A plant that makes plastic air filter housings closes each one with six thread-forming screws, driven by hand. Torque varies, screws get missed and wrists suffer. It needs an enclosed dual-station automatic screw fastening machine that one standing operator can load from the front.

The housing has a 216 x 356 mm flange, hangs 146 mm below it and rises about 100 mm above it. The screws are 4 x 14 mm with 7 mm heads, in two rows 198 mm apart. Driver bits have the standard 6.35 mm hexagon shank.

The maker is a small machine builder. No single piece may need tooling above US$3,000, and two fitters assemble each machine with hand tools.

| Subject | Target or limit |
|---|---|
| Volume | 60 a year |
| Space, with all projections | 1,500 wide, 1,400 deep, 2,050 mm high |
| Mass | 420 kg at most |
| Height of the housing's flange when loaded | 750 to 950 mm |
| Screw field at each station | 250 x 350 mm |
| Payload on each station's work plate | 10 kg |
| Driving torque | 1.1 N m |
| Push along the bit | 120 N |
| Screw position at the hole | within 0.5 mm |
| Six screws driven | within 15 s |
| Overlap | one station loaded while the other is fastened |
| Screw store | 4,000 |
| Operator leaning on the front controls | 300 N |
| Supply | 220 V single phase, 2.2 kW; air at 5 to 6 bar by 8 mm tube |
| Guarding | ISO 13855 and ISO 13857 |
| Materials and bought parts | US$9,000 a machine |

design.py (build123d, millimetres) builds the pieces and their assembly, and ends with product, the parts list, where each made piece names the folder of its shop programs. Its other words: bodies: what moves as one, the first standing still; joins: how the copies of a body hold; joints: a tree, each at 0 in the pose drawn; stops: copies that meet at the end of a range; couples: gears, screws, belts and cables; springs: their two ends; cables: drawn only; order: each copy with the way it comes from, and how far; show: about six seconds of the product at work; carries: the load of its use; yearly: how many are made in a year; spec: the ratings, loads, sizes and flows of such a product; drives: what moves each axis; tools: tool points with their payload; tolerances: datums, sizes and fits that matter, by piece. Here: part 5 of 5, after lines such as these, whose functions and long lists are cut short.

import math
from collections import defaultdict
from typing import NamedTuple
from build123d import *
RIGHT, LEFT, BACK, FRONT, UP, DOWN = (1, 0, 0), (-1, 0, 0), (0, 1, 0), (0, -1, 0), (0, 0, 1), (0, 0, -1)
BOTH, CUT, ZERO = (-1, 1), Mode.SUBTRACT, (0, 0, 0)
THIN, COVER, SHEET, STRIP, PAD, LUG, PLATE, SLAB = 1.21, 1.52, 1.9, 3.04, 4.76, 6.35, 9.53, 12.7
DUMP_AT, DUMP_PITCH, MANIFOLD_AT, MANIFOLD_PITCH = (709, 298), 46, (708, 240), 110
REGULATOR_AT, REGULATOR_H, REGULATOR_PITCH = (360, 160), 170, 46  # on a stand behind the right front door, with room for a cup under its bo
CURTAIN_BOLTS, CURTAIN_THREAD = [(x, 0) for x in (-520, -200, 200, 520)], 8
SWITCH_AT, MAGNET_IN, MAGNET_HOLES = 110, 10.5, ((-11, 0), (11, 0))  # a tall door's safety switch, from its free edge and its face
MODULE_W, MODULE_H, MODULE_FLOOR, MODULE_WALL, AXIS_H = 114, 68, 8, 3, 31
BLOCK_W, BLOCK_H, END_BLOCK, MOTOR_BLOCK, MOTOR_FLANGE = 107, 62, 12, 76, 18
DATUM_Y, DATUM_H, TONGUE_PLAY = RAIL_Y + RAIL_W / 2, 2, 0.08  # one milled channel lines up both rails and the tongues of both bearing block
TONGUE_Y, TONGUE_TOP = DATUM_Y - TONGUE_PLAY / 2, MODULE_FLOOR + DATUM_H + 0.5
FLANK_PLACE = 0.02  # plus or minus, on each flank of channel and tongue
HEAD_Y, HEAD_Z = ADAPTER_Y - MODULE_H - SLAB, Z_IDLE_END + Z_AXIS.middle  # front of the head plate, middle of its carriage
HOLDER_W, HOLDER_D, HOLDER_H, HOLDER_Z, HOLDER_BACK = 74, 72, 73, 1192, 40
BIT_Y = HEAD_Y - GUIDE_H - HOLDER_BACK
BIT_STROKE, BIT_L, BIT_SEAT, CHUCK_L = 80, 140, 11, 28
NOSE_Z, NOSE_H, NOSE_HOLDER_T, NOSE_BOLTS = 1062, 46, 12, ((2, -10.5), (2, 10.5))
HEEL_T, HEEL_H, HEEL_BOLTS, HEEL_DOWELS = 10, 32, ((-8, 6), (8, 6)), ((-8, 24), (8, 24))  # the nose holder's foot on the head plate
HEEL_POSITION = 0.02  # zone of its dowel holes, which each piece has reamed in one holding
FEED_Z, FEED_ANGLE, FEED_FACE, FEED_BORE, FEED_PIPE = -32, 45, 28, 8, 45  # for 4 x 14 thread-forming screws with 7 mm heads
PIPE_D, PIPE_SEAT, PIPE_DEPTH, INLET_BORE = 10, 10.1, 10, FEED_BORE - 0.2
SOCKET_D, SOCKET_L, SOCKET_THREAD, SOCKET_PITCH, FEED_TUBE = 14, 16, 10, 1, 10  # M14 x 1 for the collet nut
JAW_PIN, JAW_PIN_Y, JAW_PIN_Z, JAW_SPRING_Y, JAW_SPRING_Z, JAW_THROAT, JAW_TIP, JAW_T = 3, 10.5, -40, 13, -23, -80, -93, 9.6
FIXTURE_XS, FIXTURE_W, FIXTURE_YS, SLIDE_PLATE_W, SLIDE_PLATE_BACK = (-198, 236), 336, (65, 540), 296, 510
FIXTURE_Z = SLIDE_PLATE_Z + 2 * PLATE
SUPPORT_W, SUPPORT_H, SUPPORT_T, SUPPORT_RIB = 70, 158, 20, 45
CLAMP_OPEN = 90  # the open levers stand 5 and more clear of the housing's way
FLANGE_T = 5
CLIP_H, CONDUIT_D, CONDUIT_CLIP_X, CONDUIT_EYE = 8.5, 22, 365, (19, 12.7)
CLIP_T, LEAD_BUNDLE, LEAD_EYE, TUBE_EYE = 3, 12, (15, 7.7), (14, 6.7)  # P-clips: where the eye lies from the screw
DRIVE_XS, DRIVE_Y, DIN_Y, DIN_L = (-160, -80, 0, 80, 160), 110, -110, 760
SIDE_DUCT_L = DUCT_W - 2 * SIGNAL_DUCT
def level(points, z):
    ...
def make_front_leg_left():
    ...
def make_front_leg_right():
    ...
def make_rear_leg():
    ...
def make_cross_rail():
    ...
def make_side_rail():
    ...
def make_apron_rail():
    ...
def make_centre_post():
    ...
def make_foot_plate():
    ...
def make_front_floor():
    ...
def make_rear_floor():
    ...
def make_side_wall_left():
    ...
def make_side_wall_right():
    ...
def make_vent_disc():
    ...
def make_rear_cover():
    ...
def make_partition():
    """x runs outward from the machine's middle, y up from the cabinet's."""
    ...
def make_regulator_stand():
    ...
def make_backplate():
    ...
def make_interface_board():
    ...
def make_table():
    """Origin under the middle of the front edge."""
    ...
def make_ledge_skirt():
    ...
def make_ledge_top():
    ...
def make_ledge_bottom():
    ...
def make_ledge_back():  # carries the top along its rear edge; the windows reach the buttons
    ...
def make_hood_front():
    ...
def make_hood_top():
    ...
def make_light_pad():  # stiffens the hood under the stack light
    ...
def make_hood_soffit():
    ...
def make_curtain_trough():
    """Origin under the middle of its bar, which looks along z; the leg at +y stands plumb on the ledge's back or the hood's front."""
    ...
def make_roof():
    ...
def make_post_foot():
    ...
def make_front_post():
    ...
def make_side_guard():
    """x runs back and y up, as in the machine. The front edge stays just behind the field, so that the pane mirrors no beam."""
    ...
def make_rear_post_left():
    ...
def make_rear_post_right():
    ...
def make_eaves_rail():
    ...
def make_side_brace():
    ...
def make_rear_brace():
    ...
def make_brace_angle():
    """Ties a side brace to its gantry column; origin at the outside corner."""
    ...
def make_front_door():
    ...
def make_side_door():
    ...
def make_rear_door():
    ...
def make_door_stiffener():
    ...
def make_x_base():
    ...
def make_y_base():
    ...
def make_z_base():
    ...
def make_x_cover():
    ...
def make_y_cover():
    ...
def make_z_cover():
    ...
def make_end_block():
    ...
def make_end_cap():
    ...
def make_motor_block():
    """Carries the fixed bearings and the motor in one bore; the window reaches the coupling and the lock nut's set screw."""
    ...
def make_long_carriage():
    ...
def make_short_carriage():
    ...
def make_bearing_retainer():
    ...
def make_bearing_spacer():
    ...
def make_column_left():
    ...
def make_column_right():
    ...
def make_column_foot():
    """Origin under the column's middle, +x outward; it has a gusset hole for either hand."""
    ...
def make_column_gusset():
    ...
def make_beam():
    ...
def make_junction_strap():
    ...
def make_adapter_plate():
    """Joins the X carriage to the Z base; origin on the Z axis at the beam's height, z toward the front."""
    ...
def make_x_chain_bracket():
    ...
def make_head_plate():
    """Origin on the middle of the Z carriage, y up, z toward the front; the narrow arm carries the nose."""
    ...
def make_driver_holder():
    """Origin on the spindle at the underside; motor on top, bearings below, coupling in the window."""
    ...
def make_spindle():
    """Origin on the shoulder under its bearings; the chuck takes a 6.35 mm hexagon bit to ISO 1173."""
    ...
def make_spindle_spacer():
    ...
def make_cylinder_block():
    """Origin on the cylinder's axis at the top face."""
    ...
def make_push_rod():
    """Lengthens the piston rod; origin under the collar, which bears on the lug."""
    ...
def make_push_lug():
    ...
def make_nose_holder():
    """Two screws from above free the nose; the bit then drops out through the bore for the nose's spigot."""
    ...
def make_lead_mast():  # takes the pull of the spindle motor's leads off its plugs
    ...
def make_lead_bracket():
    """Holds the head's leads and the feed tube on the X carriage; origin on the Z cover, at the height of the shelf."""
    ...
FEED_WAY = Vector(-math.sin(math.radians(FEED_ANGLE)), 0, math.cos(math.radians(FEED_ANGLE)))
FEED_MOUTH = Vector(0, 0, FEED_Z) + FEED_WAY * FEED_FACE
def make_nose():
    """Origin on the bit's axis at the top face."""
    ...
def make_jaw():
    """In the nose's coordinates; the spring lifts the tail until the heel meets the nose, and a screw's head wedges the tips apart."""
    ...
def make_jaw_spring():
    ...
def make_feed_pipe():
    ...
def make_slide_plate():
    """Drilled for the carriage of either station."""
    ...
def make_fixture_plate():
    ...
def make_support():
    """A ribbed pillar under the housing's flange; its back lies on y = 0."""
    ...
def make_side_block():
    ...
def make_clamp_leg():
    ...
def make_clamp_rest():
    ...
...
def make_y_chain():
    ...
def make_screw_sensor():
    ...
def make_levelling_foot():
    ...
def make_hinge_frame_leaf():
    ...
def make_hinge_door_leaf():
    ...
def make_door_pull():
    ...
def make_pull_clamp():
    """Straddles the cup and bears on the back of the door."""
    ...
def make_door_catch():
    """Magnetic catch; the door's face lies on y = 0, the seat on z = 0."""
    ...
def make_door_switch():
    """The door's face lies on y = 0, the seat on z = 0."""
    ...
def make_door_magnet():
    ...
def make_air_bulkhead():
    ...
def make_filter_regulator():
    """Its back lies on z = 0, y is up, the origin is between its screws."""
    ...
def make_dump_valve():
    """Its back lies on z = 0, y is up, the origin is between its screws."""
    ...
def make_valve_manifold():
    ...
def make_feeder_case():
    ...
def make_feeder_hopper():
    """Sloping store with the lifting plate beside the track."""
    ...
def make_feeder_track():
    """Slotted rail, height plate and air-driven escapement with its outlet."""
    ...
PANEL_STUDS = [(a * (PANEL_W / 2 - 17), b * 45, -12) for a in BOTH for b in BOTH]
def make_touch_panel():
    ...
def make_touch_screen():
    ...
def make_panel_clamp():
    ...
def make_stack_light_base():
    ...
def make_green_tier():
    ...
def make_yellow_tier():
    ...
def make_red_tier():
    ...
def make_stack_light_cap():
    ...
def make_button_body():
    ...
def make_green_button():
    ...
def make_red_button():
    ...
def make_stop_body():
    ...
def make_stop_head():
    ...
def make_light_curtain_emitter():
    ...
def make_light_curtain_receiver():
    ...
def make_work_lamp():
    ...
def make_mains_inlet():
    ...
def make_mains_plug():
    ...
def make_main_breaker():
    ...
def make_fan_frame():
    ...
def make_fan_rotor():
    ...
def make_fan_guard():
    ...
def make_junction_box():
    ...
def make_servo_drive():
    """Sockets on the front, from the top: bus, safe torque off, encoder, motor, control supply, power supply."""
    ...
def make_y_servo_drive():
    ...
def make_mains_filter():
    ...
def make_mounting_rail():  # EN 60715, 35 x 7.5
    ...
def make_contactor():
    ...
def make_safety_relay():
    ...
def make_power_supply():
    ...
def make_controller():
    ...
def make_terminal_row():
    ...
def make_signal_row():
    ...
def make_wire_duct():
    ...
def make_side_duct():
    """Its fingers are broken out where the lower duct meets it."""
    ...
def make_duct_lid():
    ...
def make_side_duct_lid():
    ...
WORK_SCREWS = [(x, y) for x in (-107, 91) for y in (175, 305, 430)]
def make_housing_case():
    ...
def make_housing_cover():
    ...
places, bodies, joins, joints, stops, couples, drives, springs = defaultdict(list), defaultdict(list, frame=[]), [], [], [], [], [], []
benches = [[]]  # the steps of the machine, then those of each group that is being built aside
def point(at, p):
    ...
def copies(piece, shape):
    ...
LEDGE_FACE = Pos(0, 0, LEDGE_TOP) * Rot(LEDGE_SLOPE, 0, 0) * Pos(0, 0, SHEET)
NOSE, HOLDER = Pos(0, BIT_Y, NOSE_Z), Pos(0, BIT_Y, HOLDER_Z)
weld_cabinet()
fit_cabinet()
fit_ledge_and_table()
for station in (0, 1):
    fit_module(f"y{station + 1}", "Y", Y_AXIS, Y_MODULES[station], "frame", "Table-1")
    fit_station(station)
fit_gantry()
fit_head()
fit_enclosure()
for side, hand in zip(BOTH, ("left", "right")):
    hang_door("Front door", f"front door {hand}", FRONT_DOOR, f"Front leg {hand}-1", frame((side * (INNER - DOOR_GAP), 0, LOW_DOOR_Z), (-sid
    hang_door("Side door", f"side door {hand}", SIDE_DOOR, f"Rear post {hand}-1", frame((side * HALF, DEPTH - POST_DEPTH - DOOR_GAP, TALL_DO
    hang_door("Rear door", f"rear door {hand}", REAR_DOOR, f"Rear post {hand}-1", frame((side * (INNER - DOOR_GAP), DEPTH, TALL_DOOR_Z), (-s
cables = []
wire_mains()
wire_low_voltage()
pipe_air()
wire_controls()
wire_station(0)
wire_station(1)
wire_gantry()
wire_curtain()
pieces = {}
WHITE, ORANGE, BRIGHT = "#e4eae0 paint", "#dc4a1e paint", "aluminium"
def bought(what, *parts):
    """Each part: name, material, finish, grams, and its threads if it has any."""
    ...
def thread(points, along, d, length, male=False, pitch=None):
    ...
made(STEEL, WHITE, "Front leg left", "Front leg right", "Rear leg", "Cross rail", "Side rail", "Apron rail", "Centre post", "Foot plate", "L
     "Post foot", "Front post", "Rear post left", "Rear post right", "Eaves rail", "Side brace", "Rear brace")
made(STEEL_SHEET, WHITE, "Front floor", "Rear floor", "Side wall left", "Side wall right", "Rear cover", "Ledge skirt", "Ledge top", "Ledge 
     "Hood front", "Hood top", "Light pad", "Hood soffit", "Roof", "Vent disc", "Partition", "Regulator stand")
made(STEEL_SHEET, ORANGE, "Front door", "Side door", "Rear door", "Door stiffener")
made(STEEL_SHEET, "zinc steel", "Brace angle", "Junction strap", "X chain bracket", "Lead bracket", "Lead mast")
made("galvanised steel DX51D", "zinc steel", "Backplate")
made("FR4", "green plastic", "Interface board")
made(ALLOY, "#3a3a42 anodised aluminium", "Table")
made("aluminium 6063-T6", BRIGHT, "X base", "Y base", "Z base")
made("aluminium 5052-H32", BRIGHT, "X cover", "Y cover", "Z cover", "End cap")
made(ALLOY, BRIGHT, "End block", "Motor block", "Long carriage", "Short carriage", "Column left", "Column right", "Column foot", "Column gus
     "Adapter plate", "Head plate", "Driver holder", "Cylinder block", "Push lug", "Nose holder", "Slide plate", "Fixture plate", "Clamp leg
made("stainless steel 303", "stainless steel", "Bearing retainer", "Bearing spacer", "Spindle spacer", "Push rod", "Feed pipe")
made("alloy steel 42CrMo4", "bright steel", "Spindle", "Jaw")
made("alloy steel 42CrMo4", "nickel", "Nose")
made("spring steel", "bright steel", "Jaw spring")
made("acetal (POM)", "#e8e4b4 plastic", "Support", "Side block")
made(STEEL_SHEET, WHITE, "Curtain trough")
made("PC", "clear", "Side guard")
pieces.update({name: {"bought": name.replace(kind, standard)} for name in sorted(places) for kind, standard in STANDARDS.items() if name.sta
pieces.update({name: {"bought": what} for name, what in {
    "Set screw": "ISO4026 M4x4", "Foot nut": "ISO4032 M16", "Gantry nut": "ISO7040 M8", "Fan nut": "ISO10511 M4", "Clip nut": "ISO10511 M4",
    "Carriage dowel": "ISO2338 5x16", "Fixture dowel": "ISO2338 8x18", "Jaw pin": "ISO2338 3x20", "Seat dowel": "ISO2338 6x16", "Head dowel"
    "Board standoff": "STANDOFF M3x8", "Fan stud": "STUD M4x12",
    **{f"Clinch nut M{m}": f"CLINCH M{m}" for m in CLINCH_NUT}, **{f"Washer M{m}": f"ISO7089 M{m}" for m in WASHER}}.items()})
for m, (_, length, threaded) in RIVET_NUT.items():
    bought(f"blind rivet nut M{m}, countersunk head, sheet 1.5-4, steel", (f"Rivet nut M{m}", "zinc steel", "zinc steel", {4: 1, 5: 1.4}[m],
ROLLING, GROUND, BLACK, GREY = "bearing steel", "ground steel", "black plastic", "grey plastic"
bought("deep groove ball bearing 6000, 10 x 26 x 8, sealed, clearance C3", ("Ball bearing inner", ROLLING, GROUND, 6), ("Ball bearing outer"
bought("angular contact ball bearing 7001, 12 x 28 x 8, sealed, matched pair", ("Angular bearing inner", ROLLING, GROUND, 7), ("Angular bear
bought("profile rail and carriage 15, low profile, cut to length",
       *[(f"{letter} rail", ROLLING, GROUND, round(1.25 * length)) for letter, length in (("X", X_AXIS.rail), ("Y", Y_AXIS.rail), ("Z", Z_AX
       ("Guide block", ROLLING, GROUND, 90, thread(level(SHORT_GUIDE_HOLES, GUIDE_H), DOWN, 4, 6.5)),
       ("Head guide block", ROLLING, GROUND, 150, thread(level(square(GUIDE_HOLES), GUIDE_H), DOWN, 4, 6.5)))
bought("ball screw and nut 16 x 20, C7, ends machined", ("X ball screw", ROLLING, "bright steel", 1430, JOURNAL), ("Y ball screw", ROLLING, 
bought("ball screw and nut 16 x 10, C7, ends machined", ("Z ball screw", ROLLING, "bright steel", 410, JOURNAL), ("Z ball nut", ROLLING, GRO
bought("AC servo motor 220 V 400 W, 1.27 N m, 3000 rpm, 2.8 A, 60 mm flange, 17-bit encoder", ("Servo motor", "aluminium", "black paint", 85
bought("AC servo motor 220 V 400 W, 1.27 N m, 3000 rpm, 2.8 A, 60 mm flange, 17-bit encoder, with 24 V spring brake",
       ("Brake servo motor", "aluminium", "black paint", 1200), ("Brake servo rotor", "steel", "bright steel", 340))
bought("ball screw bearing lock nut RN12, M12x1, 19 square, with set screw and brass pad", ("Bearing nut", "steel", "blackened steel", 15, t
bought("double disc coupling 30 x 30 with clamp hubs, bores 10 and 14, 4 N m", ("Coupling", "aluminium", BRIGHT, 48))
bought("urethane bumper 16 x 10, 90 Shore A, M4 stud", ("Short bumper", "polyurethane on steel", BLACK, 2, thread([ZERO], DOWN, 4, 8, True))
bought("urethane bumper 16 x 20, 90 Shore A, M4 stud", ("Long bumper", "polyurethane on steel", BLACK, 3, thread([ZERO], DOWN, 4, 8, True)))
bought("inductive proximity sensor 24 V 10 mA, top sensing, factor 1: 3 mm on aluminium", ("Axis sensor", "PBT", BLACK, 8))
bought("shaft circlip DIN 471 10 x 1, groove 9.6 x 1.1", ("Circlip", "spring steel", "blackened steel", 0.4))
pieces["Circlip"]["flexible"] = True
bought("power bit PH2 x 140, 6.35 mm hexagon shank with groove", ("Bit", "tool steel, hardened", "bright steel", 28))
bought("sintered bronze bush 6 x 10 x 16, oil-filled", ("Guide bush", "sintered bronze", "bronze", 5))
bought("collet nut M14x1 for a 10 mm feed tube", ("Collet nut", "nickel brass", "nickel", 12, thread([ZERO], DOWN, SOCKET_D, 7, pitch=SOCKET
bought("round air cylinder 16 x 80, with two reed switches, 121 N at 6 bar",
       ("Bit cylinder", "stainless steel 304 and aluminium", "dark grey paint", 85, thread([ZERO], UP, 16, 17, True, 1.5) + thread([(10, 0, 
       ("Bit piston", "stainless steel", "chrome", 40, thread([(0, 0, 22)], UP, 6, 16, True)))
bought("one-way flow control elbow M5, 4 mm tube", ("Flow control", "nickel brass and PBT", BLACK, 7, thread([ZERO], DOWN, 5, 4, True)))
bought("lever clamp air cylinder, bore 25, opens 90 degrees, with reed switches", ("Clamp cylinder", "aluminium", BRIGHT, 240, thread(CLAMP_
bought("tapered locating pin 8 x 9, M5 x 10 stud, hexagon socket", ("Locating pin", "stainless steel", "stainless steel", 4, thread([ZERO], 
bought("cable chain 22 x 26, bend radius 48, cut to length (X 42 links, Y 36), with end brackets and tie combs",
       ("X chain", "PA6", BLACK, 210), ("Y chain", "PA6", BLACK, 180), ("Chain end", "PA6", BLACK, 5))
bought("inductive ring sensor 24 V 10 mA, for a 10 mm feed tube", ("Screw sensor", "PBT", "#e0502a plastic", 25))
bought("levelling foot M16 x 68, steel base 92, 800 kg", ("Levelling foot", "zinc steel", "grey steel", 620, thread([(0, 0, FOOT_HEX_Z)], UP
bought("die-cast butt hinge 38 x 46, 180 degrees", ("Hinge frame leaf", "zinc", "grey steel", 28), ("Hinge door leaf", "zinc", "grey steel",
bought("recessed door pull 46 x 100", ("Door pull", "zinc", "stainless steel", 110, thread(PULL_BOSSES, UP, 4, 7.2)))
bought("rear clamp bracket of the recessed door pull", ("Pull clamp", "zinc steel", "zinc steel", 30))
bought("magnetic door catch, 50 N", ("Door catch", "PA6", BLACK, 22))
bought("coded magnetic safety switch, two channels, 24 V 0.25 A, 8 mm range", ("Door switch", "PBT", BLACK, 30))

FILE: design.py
bought("coded magnet of the safety switch, two M4 inserts", ("Door magnet", "PBT", BLACK, 18, thread(level(MAGNET_HOLES, 0), UP, 4, 8)))
for part, outputs in (("emitter", ""), ("receiver", ", two OSSD outputs, 17 ms")):
    bought(f"slim safety light curtain {part}, type 4, 14 mm resolution, field 1140 with no blind zone, 15 x 24, IP65, 24 V 2 W{outputs}",
           (f"Light curtain {part}", "aluminium", "black paint", 420, thread(level(CURTAIN_BOLTS, 0), UP, 4, CURTAIN_THREAD)))
bought("large or penny washer ISO7093 M5, 15 x 1, zinc steel", ("Large washer", "mild steel", "zinc steel", 1.2))
bought("rubber grommet 30 x 36, for 10 mm plate", ("Grommet", "rubber", "black rubber", 7))
bought("rubber grommet 30 x 36, for 2 mm sheet", ("Sheet grommet", "rubber", "black rubber", 4))
bought("self-adhesive nylon cable clip, for a 13 mm bundle", ("Cable clip", "PA6", "white plastic", 2))
bought("nylon conduit clip 22 mm, one M5 hole", ("Conduit clip", "PA6", BLACK, 3))
for name, d in (("Bundle clip", CONDUIT_D), ("Lead clip", LEAD_BUNDLE), ("Tube clip", FEED_TUBE)):
    bought(f"nylon P-clip {d} mm, one M4 hole", (name, "PA6", BLACK, 2))
bought("weld stud ISO 13918 PT M4 x 10", ("Weld stud", "mild steel S235", "steel", 1, thread([ZERO], UP, 4, 10, True)))
bought("bulkhead push-in union M16 x 1, 8 mm tube", ("Air bulkhead", "nickel brass", "nickel", 30, thread([ZERO], DOWN, 16, 18, True, 1)))
for name, d, pitch, height in (("Bulkhead nut", 16, 1, 4), ("Button nut", 19, 1, 3), ("Panel nut", 22, 1.5, 5)):
    bought(f"hex lock nut M{d}x{pitch}", (name, "nickel brass", "nickel", height, thread([ZERO], UP, d, height, pitch=pitch)))
bought("filter regulator G1/4 with lockable shut-off, drain cock, gauge and pressure switch, 8 bar", ("Filter regulator", "aluminium", "light grey paint", 420, thread([(s * REGULATOR_PITCH / 2, 0, 0) for s in BOTH], UP, 5, 8)))
bought("soft-start and dump valve G1/4, 3/2, exhausts when off, with silencer, 24 V 2.5 W", ("Dump valve", "aluminium", BRIGHT, 310, thread([(s * DUMP_PITCH / 2, 0, 0) for s in BOTH], UP, 5, 8)))
bought("manifold with five solenoid valves (three 5/3 closed centre with checks that bleed to the supply, two 5/2), 24 V 2.5 W each, twin push-in outlets, a throttle on the blast",
       ("Valve manifold", "aluminium", BRIGHT, 750, thread([(s * MANIFOLD_PITCH / 2, 0, 0) for s in BOTH], UP, 5, 10)))
bought("blow feeder for 4 x 14 screws, store of 5000, one a second, 24 V 30 W",
       ("Feeder case", "steel", "#e6e0c8 paint", 16000), ("Feeder hopper", "stainless steel", "stainless steel", 2200), ("Feeder track", "tool steel, hardened", GROUND, 1800))
bought("touch panel 10 inch, 24 V 10 W, Ethernet", ("Touch panel", "PC-ABS V0", "#25292c plastic", 950, thread(PANEL_STUDS, UP, 4, 10)), ("Touch screen", "glass", "#5c6668 plastic", 75))
bought("mounting clamp of the touch panel", ("Panel clamp", "zinc steel", "zinc steel", 60))
bought("LED stack light 56 mm, three tiers, folding foot, 24 V 4 W",
       ("Stack light base", "ABS", "#e8e6d8 plastic", 150, thread([ZERO], DOWN, 22, 14, True, 1.5)), ("Stack light cap", "ABS", "#e8e6d8 plastic", 10),
       ("Green tier", "PC", "#1f8a3c plastic", 40), ("Yellow tier", "PC", "#ffd820 plastic", 40), ("Red tier", "PC", "#d02a22 plastic", 40))
bought("panel push button 19 mm, momentary, flush, 3 A, lit 24 V", ("Button body", "stainless steel 304", "stainless steel", 22, thread([ZERO], DOWN, 19, 16, True, 1)),
       ("Green button", "PC", "#1fd080 plastic", 2), ("Red button", "PC", "#e0203c plastic", 2))
bought("emergency stop button 22 mm, 44 mm head, twist release, 2 NC, 24 V 3 A", ("Stop body", "PA6", BLACK, 40, thread([ZERO], DOWN, 22, 13, True, 1.5)), ("Stop head", "PA6", "#b8202a plastic", 16))
bought("LED bar lamp 830 long, 24 V 10 W", ("Work lamp", "aluminium", BRIGHT, 380))
bought("IEC 60320 C14 snap-in inlet, 250 V 10 A", ("Mains inlet", "PA6 V0", BLACK, 12))
bought("IEC 60320 C13 plug of the mains lead, 250 V 10 A", ("Mains plug", "PVC", BLACK, 30))
bought("snap-in two-pole circuit breaker and main switch, 250 V 10 A", ("Main breaker", "PA6 V0", "white plastic", 160))
bought("axial fan 120 x 120 x 25, 24 V 4 W, 135 m3/h, with finger guard", ("Fan frame", "PBT", BLACK, 100), ("Fan guard", "steel", "chrome", 45), ("Fan rotor", "PBT", "dark grey plastic", 70))
bought("sensor junction box, eight ways, 24 V 2 A", ("Junction box", "PBT", BLACK, 260))
bought("servo drive 220 V 400 W, 2.8 A, 10 A peak, with control supply, dynamic brake and safe torque off", ("Servo drive", "aluminium and PC-ABS V0", "dark grey plastic", 800))
bought("servo drive 220 V 400 W, 2.8 A, 10 A peak, with control supply, dynamic brake, safe torque off and safely limited speed by the motor's encoder",
       ("Y servo drive", "aluminium and PC-ABS V0", "dark grey plastic", 800))
bought("mains filter 250 V 10 A", ("Mains filter", "steel", "zinc steel", 320))
bought("top-hat mounting rail EN 60715, 35 x 7.5 x 760", ("Mounting rail", "steel", "zinc steel", 270))
for name, lid, length in (("Wire duct", "Duct lid", DIN_L), ("Side duct", "Side duct lid", SIDE_DUCT_L)):
    bought(f"slotted wire duct 34 x 50 x {length}", (name, "PVC", GREY, round(0.22 * length)))
    bought(f"clip-on lid of the wire duct, {length} long", (lid, "PVC", GREY, round(0.1 * length)))
bought("ring terminal M4, 1.5 mm2, for the earth wire", ("Earth lug", "copper", "tin", 2))
bought("toothed lock washer DIN 6797 A 4.3", ("Lock washer", "spring steel", "zinc steel", 0.2))
bought("contactor 12 A, coil 24 V 3 W, with mirror contact and rail clip", ("Contactor", "PA6 V0", GREY, 350))
bought("safety relay 24 V 3 W for two two-channel circuits (contacts and OSSD), six safety contacts in two groups, 10 ms, monitored reset, with rail clip", ("Safety relay", "PA6 V0", "yellow plastic", 320))
bought("power supply 220 V to 24 V 120 W, 5 A, with rail clip", ("Power supply", "aluminium", BRIGHT, 600))
bought("PLC 24 V 12 W, five axes by fieldbus, 36 inputs, 24 outputs, Ethernet, with rail clip", ("Controller", "PC-ABS V0", "dark grey plastic", 650))
bought("row of 20 terminal blocks 2.5 mm2, 24 A, live, neutral and earth, with bridges and rail clip", ("Terminal row", "PA6 V0", GREY, 170))
bought("row of 20 double-level terminal blocks 1.5 mm2, 24 V, with bridges, partition and rail clip", ("Signal row", "PA6 V0", "blue plastic", 240))
bought("moulded air filter housing, the customer's work", ("Housing case", "PP", "#1d1e22 plastic", 750), ("Housing cover", "PP", "#1d1e22 plastic", 520))
pieces["Housing case"]["prop"] = pieces["Housing cover"]["prop"] = True


def over(station, screw):
    """The slide positions that bring a screw hole of a station under the bit."""
    x, y = WORK_SCREWS[screw]
    return {"x": -FIXTURE_XS[station] - x, f"y{station + 1}": round(BIT_Y - y, 1)}


def clamps(station, angle):
    return {f"{end} clamp {station + 1}": angle for end in ("front", "rear")}


def fasten(count):
    """Z stops with the held screw's tip just over its hole; the bit then seats it, with stroke to spare."""
    seat = FIXTURE_Z + SUPPORT_H + 2 * FLANGE_T
    drop = round(seat + 4 - NOSE_Z - JAW_TIP)
    push = round(HOLDER_Z - BIT_SEAT - BIT_L + drop - seat)
    return [{"move": {"z": drop}, "seconds": 0.3}, {"move": {"bit stroke": push, "spindle": 1800 * count}, "seconds": 0.5}, {"move": {"z": 0, "bit stroke": 0}, "seconds": 0.4}]


if __name__ == "__main__":
    assembly = Compound(children=[
        *copies("Front leg left", make_front_leg_left()),  # Front leg left
        *copies("Front leg right", make_front_leg_right()),  # Front leg right
        *copies("Rear leg", make_rear_leg()),  # Rear leg
        *copies("Cross rail", make_cross_rail()),  # Cross rail
        *copies("Side rail", make_side_rail()),  # Side rail
        *copies("Apron rail", make_apron_rail()),  # Apron rail
        *copies("Centre post", make_centre_post()),  # Centre post
        *copies("Foot plate", make_foot_plate()),  # Foot plate
        *copies("Ledge back", make_ledge_back()),  # Ledge back
        *copies("Post foot", make_post_foot()),  # Post foot
        *copies("Front post", make_front_post()),  # Front post
        *copies("Rear post left", make_rear_post_left()),  # Rear post left
        *copies("Rear post right", make_rear_post_right()),  # Rear post right
        *copies("Eaves rail", make_eaves_rail()),  # Eaves rail
        *copies("Side brace", make_side_brace()),  # Side brace
        *copies("Rear brace", make_rear_brace()),  # Rear brace
        *copies("Front floor", make_front_floor()),  # Front floor
        *copies("Rear floor", make_rear_floor()),  # Rear floor
        *copies("Side wall left", make_side_wall_left()),  # Side wall left
        *copies("Side wall right", make_side_wall_right()),  # Side wall right
        *copies("Rear cover", make_rear_cover()),  # Rear cover
        *copies("Ledge skirt", make_ledge_skirt()),  # Ledge skirt
        *copies("Ledge top", make_ledge_top()),  # Ledge top
        *copies("Ledge bottom", make_ledge_bottom()),  # Ledge bottom
        *copies("Hood front", make_hood_front()),  # Hood front
        *copies("Hood top", make_hood_top()),  # Hood top
        *copies("Light pad", make_light_pad()),  # Light pad
        *copies("Hood soffit", make_hood_soffit()),  # Hood soffit
        *copies("Roof", make_roof()),  # Roof
        *copies("Vent disc", make_vent_disc()),  # Vent disc
        *copies("Front door", make_front_door()),  # Front door
        *copies("Side door", make_side_door()),  # Side door
        *copies("Rear door", make_rear_door()),  # Rear door
        *copies("Door stiffener", make_door_stiffener()),  # Door stiffener
        *copies("Brace angle", make_brace_angle()),  # Brace angle
        *copies("Junction strap", make_junction_strap()),  # Junction strap
        *copies("X chain bracket", make_x_chain_bracket()),  # X chain bracket
        *copies("Backplate", make_backplate()),  # Backplate
        *copies("Interface board", make_interface_board()),  # Interface board
        *copies("Table", make_table()),  # Table
        *copies("X base", make_x_base()),  # X base
        *copies("Y base", make_y_base()),  # Y base
        *copies("Z base", make_z_base()),  # Z base
        *copies("X cover", make_x_cover()),  # X cover
        *copies("Y cover", make_y_cover()),  # Y cover
        *copies("Z cover", make_z_cover()),  # Z cover
        *copies("End cap", make_end_cap()),  # End cap
        *copies("End block", make_end_block()),  # End block
        *copies("Motor block", make_motor_block()),  # Motor block
        *copies("Long carriage", make_long_carriage()),  # Long carriage
        *copies("Short carriage", make_short_carriage()),  # Short carriage
        *copies("Column left", make_column_left()),  # Column left
        *copies("Column right", make_column_right()),  # Column right
        *copies("Column foot", make_column_foot()),  # Column foot
        *copies("Column gusset", make_column_gusset()),  # Column gusset
        *copies("Beam", make_beam()),  # Beam
        *copies("Adapter plate", make_adapter_plate()),  # Adapter plate
        *copies("Head plate", make_head_plate()),  # Head plate
        *copies("Driver holder", make_driver_holder()),  # Driver holder
        *copies("Cylinder block", make_cylinder_block()),  # Cylinder block
        *copies("Push lug", make_push_lug()),  # Push lug
        *copies("Nose holder", make_nose_holder()),  # Nose holder
        *copies("Slide plate", make_slide_plate()),  # Slide plate
        *copies("Fixture plate", make_fixture_plate()),  # Fixture plate
        *copies("Clamp leg", make_clamp_leg()),  # Clamp leg
        *copies("Chain arm", make_chain_arm()),  # Chain arm
        *copies("Bearing retainer", make_bearing_retainer()),  # Bearing retainer
        *copies("Bearing spacer", make_bearing_spacer()),  # Bearing spacer
        *copies("Spindle spacer", make_spindle_spacer()),  # Spindle spacer
        *copies("Push rod", make_push_rod()),  # Push rod
        *copies("Feed pipe", make_feed_pipe()),  # Feed pipe
        *copies("Spindle", make_spindle()),  # Spindle
        *copies("Jaw", make_jaw()),  # Jaw
        *copies("Nose", make_nose()),  # Nose
        *copies("Jaw spring", make_jaw_spring()),  # Jaw spring
        *copies("Support", make_support()),  # Support
        *copies("Side block", make_side_block()),  # Side block
        *copies("Partition", make_partition()),  # Partition
        *copies("Regulator stand", make_regulator_stand()),  # Regulator stand
        *copies("Lead bracket", make_lead_bracket()),  # Lead bracket
        *copies("Lead mast", make_lead_mast()),  # Lead mast
        *copies("Clamp rest", make_clamp_rest()),  # Clamp rest

        *copies("Curtain trough", make_curtain_trough()),  # Curtain trough
        *copies("Side guard", make_side_guard()),  # Side guard
        *copies("Button screw M3x12", make_button_screw(3, 12)),  # Button screw M3x12
        *copies("Button screw M4x10", make_button_screw(4, 10)),  # Button screw M4x10
        *copies("Button screw M4x12", make_button_screw(4, 12)),  # Button screw M4x12
        *copies("Button screw M4x16", make_button_screw(4, 16)),  # Button screw M4x16
        *copies("Button screw M4x6", make_button_screw(4, 6)),  # Button screw M4x6
        *copies("Button screw M4x8", make_button_screw(4, 8)),  # Button screw M4x8
        *copies("Button screw M5x10", make_button_screw(5, 10)),  # Button screw M5x10
        *copies("Button screw M5x12", make_button_screw(5, 12)),  # Button screw M5x12
        *copies("Button screw M5x16", make_button_screw(5, 16)),  # Button screw M5x16
        *copies("Button screw M5x20", make_button_screw(5, 20)),  # Button screw M5x20
        *copies("Button screw M5x8", make_button_screw(5, 8)),  # Button screw M5x8
        *copies("Button screw M6x16", make_button_screw(6, 16)),  # Button screw M6x16
        *copies("Cap screw M3x10", make_cap_screw(3, 10)),  # Cap screw M3x10
        *copies("Cap screw M3x8", make_cap_screw(3, 8)),  # Cap screw M3x8
        *copies("Cap screw M4x14", make_cap_screw(4, 14)),  # Cap screw M4x14
        *copies("Cap screw M4x16", make_cap_screw(4, 16)),  # Cap screw M4x16
        *copies("Cap screw M4x18", make_cap_screw(4, 18)),  # Cap screw M4x18
        *copies("Cap screw M5x12", make_cap_screw(5, 12)),  # Cap screw M5x12
        *copies("Cap screw M5x16", make_cap_screw(5, 16)),  # Cap screw M5x16
        *copies("Cap screw M5x25", make_cap_screw(5, 25)),  # Cap screw M5x25
        *copies("Cap screw M5x60", make_cap_screw(5, 60)),  # Cap screw M5x60
        *copies("Cap screw M6x12", make_cap_screw(6, 12)),  # Cap screw M6x12
        *copies("Cap screw M6x14", make_cap_screw(6, 14)),  # Cap screw M6x14
        *copies("Cap screw M6x18", make_cap_screw(6, 18)),  # Cap screw M6x18
        *copies("Cap screw M6x25", make_cap_screw(6, 25)),  # Cap screw M6x25
        *copies("Cap screw M8x35", make_cap_screw(8, 35)),  # Cap screw M8x35
        *copies("Cap screw M8x50", make_cap_screw(8, 50)),  # Cap screw M8x50
        *copies("Countersunk screw M4x25", make_countersunk_screw(4, 25)),  # Countersunk screw M4x25
        *copies("Countersunk screw M5x10", make_countersunk_screw(5, 10)),  # Countersunk screw M5x10
        *copies("Countersunk screw M5x16", make_countersunk_screw(5, 16)),  # Countersunk screw M5x16
        *copies("Countersunk screw M5x20", make_countersunk_screw(5, 20)),  # Countersunk screw M5x20
        *copies("Countersunk screw M6x20", make_countersunk_screw(6, 20)),  # Countersunk screw M6x20
        *copies("Countersunk screw M6x25", make_countersunk_screw(6, 25)),  # Countersunk screw M6x25
        *copies("Countersunk screw M6x40", make_countersunk_screw(6, 40)),  # Countersunk screw M6x40
        *copies("Countersunk screw M8x30", make_countersunk_screw(8, 30)),  # Countersunk screw M8x30
        *copies("Set screw", make_set_screw()),  # Set screw
        *copies("Foot nut", make_foot_nut()),  # Foot nut
        *copies("Gantry nut", make_gantry_nut()),  # Gantry nut
        *copies("Fan nut", make_fan_nut()),  # Fan nut
        *copies("Carriage dowel", make_carriage_dowel()),  # Carriage dowel
        *copies("Fixture dowel", make_fixture_dowel()),  # Fixture dowel
        *copies("Jaw pin", make_jaw_pin()),  # Jaw pin
        *copies("Seat dowel", make_seat_dowel()),  # Seat dowel
        *copies("Head dowel", make_head_dowel()),  # Head dowel
        *copies("Guide bush", make_guide_bush()),  # Guide bush
        *copies("Collet nut", make_collet_nut()),  # Collet nut
        *copies("Weld stud", make_weld_stud()),  # Weld stud
        *copies("Clip nut", make_clip_nut()),  # Clip nut
        *copies("Ball bearing inner", make_ball_bearing_inner()),  # Ball bearing inner
        *copies("Ball bearing outer", make_ball_bearing_outer()),  # Ball bearing outer
        *copies("Board standoff", make_board_standoff()),  # Board standoff
        *copies("Fan stud", make_fan_stud()),  # Fan stud
        *copies("Clinch nut M4", make_clinch_nut(4)),  # Clinch nut M4
        *copies("Clinch nut M5", make_clinch_nut(5)),  # Clinch nut M5
        *copies("Clinch nut M6", make_clinch_nut(6)),  # Clinch nut M6
        *copies("Washer M5", make_washer(5)),  # Washer M5
        *copies("Washer M6", make_washer(6)),  # Washer M6
        *copies("Large washer", make_large_washer()),  # Large washer
        *copies("Rivet nut M4", make_rivet_nut(4)),  # Rivet nut M4
        *copies("Rivet nut M5", make_rivet_nut(5)),  # Rivet nut M5
        *copies("Angular bearing inner", make_angular_bearing_inner()),  # Angular bearing inner
        *copies("Angular bearing outer", make_angular_bearing_outer()),  # Angular bearing outer
        *copies("X rail", make_x_rail()),  # X rail
        *copies("Y rail", make_y_rail()),  # Y rail
        *copies("Z rail", make_z_rail()),  # Z rail
        *copies("Head rail", make_head_rail()),  # Head rail
        *copies("Guide block", make_guide_block()),  # Guide block
        *copies("Head guide block", make_head_guide_block()),  # Head guide block
        *copies("X ball screw", make_x_ball_screw()),  # X ball screw
        *copies("Y ball screw", make_y_ball_screw()),  # Y ball screw
        *copies("Ball nut", make_ball_nut()),  # Ball nut
        *copies("Z ball screw", make_z_ball_screw()),  # Z ball screw
        *copies("Z ball nut", make_z_ball_nut()),  # Z ball nut
        *copies("Servo motor", make_servo_motor()),  # Servo motor
        *copies("Servo rotor", make_servo_rotor()),  # Servo rotor
        *copies("Brake servo motor", make_brake_servo_motor()),  # Brake servo motor
        *copies("Brake servo rotor", make_brake_servo_rotor()),  # Brake servo rotor
        *copies("Bearing nut", make_bearing_nut()),  # Bearing nut
        *copies("Coupling", make_coupling()),  # Coupling
        *copies("Short bumper", make_short_bumper()),  # Short bumper
        *copies("Long bumper", make_long_bumper()),  # Long bumper
        *copies("Axis sensor", make_axis_sensor()),  # Axis sensor
        *copies("Circlip", make_circlip()),  # Circlip
        *copies("Bit", make_bit()),  # Bit
        *copies("Bit cylinder", make_bit_cylinder()),  # Bit cylinder
        *copies("Bit piston", make_bit_piston()),  # Bit piston
        *copies("Flow control", make_flow_control()),  # Flow control
        *copies("Clamp cylinder", make_clamp_cylinder()),  # Clamp cylinder
        *copies("Clamp lever", make_clamp_lever()),  # Clamp lever
        *copies("Locating pin", make_locating_pin()),  # Locating pin
        *copies("Chain end", make_chain_end()),  # Chain end
        *copies("X chain", make_x_chain()),  # X chain
        *copies("Y chain", make_y_chain()),  # Y chain
        *copies("Screw sensor", make_screw_sensor()),  # Screw sensor
        *copies("Levelling foot", make_levelling_foot()),  # Levelling foot
        *copies("Hinge frame leaf", make_hinge_frame_leaf()),  # Hinge frame leaf
        *copies("Hinge door leaf", make_hinge_door_leaf()),  # Hinge door leaf
        *copies("Door pull", make_door_pull()),  # Door pull
        *copies("Pull clamp", make_pull_clamp()),  # Pull clamp
        *copies("Door catch", make_door_catch()),  # Door catch
        *copies("Grommet", make_grommet()),  # Grommet
        *copies("Cable clip", make_cable_clip()),  # Cable clip
        *copies("Conduit clip", make_conduit_clip()),  # Conduit clip
        *copies("Bundle clip", make_bundle_clip()),  # Bundle clip
        *copies("Lead clip", make_lead_clip()),  # Lead clip
        *copies("Tube clip", make_tube_clip()),  # Tube clip
        *copies("Sheet grommet", make_sheet_grommet()),  # Sheet grommet
        *copies("Door switch", make_door_switch()),  # Door switch
        *copies("Door magnet", make_door_magnet()),  # Door magnet
        *copies("Light curtain emitter", make_light_curtain_emitter()),  # Light curtain emitter
        *copies("Light curtain receiver", make_light_curtain_receiver()),  # Light curtain receiver
        *copies("Dump valve", make_dump_valve()),  # Dump valve
        *copies("Air bulkhead", make_air_bulkhead()),  # Air bulkhead
        *copies("Bulkhead nut", make_bulkhead_nut()),  # Bulkhead nut
        *copies("Button nut", make_button_nut()),  # Button nut
        *copies("Panel nut", make_panel_nut()),  # Panel nut
        *copies("Filter regulator", make_filter_regulator()),  # Filter regulator
        *copies("Valve manifold", make_valve_manifold()),  # Valve manifold
        *copies("Feeder case", make_feeder_case()),  # Feeder case
        *copies("Feeder hopper", make_feeder_hopper()),  # Feeder hopper
        *copies("Feeder track", make_feeder_track()),  # Feeder track
        *copies("Touch panel", make_touch_panel()),  # Touch panel
        *copies("Touch screen", make_touch_screen()),  # Touch screen
        *copies("Panel clamp", make_panel_clamp()),  # Panel clamp
        *copies("Stack light base", make_stack_light_base()),  # Stack light base
        *copies("Stack light cap", make_stack_light_cap()),  # Stack light cap
        *copies("Green tier", make_green_tier()),  # Green tier
        *copies("Yellow tier", make_yellow_tier()),  # Yellow tier
        *copies("Red tier", make_red_tier()),  # Red tier
        *copies("Button body", make_button_body()),  # Button body
        *copies("Green button", make_green_button()),  # Green button
        *copies("Red button", make_red_button()),  # Red button
        *copies("Stop body", make_stop_body()),  # Stop body
        *copies("Stop head", make_stop_head()),  # Stop head
        *copies("Work lamp", make_work_lamp()),  # Work lamp
        *copies("Mains inlet", make_mains_inlet()),  # Mains inlet
        *copies("Mains plug", make_mains_plug()),  # Mains plug
        *copies("Main breaker", make_main_breaker()),  # Main breaker
        *copies("Fan frame", make_fan_frame()),  # Fan frame
        *copies("Fan rotor", make_fan_rotor()),  # Fan rotor
        *copies("Fan guard", make_fan_guard()),  # Fan guard
        *copies("Junction box", make_junction_box()),  # Junction box
        *copies("Servo drive", make_servo_drive()),  # Servo drive
        *copies("Y servo drive", make_y_servo_drive()),  # Y servo drive
        *copies("Mains filter", make_mains_filter()),  # Mains filter
        *copies("Mounting rail", make_mounting_rail()),  # Mounting rail
        *copies("Wire duct", make_wire_duct()),  # Wire duct
        *copies("Side duct", make_side_duct()),  # Side duct
        *copies("Duct lid", make_duct_lid()),  # Duct lid
        *copies("Side duct lid", make_side_duct_lid()),  # Side duct lid
        *copies("Earth lug", make_earth_lug()),  # Earth lug
        *copies("Lock washer", make_lock_washer()),  # Lock washer
        *copies("Contactor", make_contactor()),  # Contactor
        *copies("Safety relay", make_safety_relay()),  # Safety relay
        *copies("Power supply", make_power_supply()),  # Power supply
        *copies("Controller", make_controller()),  # Controller
        *copies("Terminal row", make_terminal_row()),  # Terminal row
        *copies("Signal row", make_signal_row()),  # Signal row
        *copies("Housing case", make_housing_case()),  # Housing case
        *copies("Housing cover", make_housing_cover()),  # Housing cover
    ])

product = {
    "name": "Enclosed dual-station automatic screw fastening machine",
    "yearly": 60,
    "pieces": pieces,
    "bodies": dict(bodies),
    "joins": joins,
    "joints": joints,
    "stops": stops,
    "couples": couples,
    "springs": springs,
    "drives": drives,
    "tolerances": {
        "Head plate": {"features": [{"at": [x, NOSE_Z - HEAD_Z + z, SLAB / 2], "size": "H7", "position": HEEL_POSITION} for x, z in HEEL_DOWELS]},
        "Nose holder": {"features": [{"at": [x, HEAD_Y - BIT_Y - HEEL_T / 2, z], "size": "H7", "position": HEEL_POSITION} for x, z in HEEL_DOWELS]},
        **{name: {"features": [{"at": [END_BLOCK / 2, s * y, MODULE_FLOOR + DATUM_H / 2], "place": FLANK_PLACE} for s in BOTH]}
           for names, y in ((("X base", "Y base", "Z base"), DATUM_Y), (("End block", "Motor block"), TONGUE_Y)) for name in names}},
    "tools": [{"on": "Bit-1", "at": point(HOLDER, (0, 0, -BIT_SEAT - BIT_L)), "payload_kg": 0.01},
              *[{"on": f"Fixture plate-{k + 1}", "at": [x, sum(FIXTURE_YS) / 2, FIXTURE_Z], "payload_kg": 10} for k, x in enumerate(FIXTURE_XS)]],
    # Supply rails. Each lead but the fans' and the earth wires is a cable of two or more cores, with its return
    #   220 V, 10 A: inlet, breaker, filter, mains row; from there the 24 V supply and the drives' control supply, which stay on in a stop.
    #   The connected load is 2.2 kW; at full speed the axes together draw under 1 kW.
    #   220 V for the motors: mains row, contactors 1 and 2 in series (12 A), drive row, five drives on 1.5 mm2.
    #   Earth: from the mains row to a lug each on backplate, cabinet, table and upper frame, and by a core of its cable to each motor.
    #   24 V, 5 A: power supply, interface board, and its fuses: PLC 3.15 A (takes 1.7), safety relay and light curtain 2 A (1.5), signal row 3.15 A (1.6).
    #   Air, 5 bar: bulkhead, filter regulator, dump valve, manifold, and its exhaust by the second bulkhead.
    # Loads
    #   Drives 1 to 5 (2.8 A, 10 A peak) feed Y2, Y1, spindle, Z and X by a 6 mm motor cable and read each encoder by a 5 mm cable.
    #   Drive 4 passes 24 V from the safety relay on to the Z brake, by two cores of its motor cable. A fieldbus links the PLC and the drives.
    #   PLC inputs: twelve axis sensors (one lead a module; X by the junction box), the screw sensor and the bit cylinder's two switches
    #   (on Z's lead), eight clamp switches, the pressure switch, the feeder, five buttons and the state of the safety relay's two groups.
    #   PLC outputs: the returns of eight valve coils (two each for both clamp circuits and the bit stroke; escapement, blast), feeder, stack light,
    #   work lamp and the reset and start buttons' pulses to the relay; the panel has its own lead. Both fans and the feeder run from the signal row.
    # Stop circuit
    #   The emergency stop and the four tall doors' switches have two contacts each. They lie in series at the signal row, in two channels,
    #   and one four-core lead takes both to the safety relay. Each light curtain bar has a 4 mm lead to the relay: 24 V for both, and the
    #   receiver's two OSSD outputs to the relay's second pair of inputs. The curtain is never muted or blanked.
    #   Group 1 opens on the emergency stop or a door: contacts 1 and 2 the contactors' coils, whose mirror contacts it reads back;
    #   3 the dump valve, so that clamps, bit and blast lose their air. The reset button closes it.
    #   Group 2 opens on these and on the curtain: 4 and 5 safe torque off on all five drives; 6 the Z brake and the five valves' common,
    #   so that gantry, both slides, spindle, clamps and bit stop where they are. A start button closes it once the field is clear.
    #   Drives 1 and 2 hold the slides to 250 mm/s over their whole stroke by safely limited speed, which is always on and needs no lead.
    "cables": cables,
    "order": benches[0],
    "show": [{"move": over(0, 5) | clamps(1, CLAMP_OPEN), "seconds": 0.6}, *fasten(1),
             {"move": over(0, 3) | clamps(1, 0), "seconds": 1.1}, *fasten(2),
             {"move": over(1, 3) | {"y1": 0}, "seconds": 1.6}, *fasten(3),
             {"move": {"x": 0, "y2": 0} | clamps(0, CLAMP_OPEN), "seconds": 1.6}, {"move": clamps(0, 0), "seconds": 0.5}],
    "carries": [{"on": ["Fixture plate-1"], "newtons": 100}, {"on": ["Fixture plate-2"], "newtons": 100}],
    "spec": {"grams": 330000, "volts": 220, "watts": 2200,
             "loads": [{"on": "Ledge top-1", "newtons": 300, "way": DOWN, "at": point(LEDGE_FACE, (56, -50, 0))}, {"on": "Bit-1", "newtons": 120, "way": UP}],
             "flows": [{"of": "air", "bar": 0.1, "bore": 7.4, "in": point(NOSE, FEED_MOUTH + FEED_WAY * (FEED_PIPE - PIPE_DEPTH - 2)), "out": point(NOSE, (0, 0, 2 - NOSE_H))}]},
}
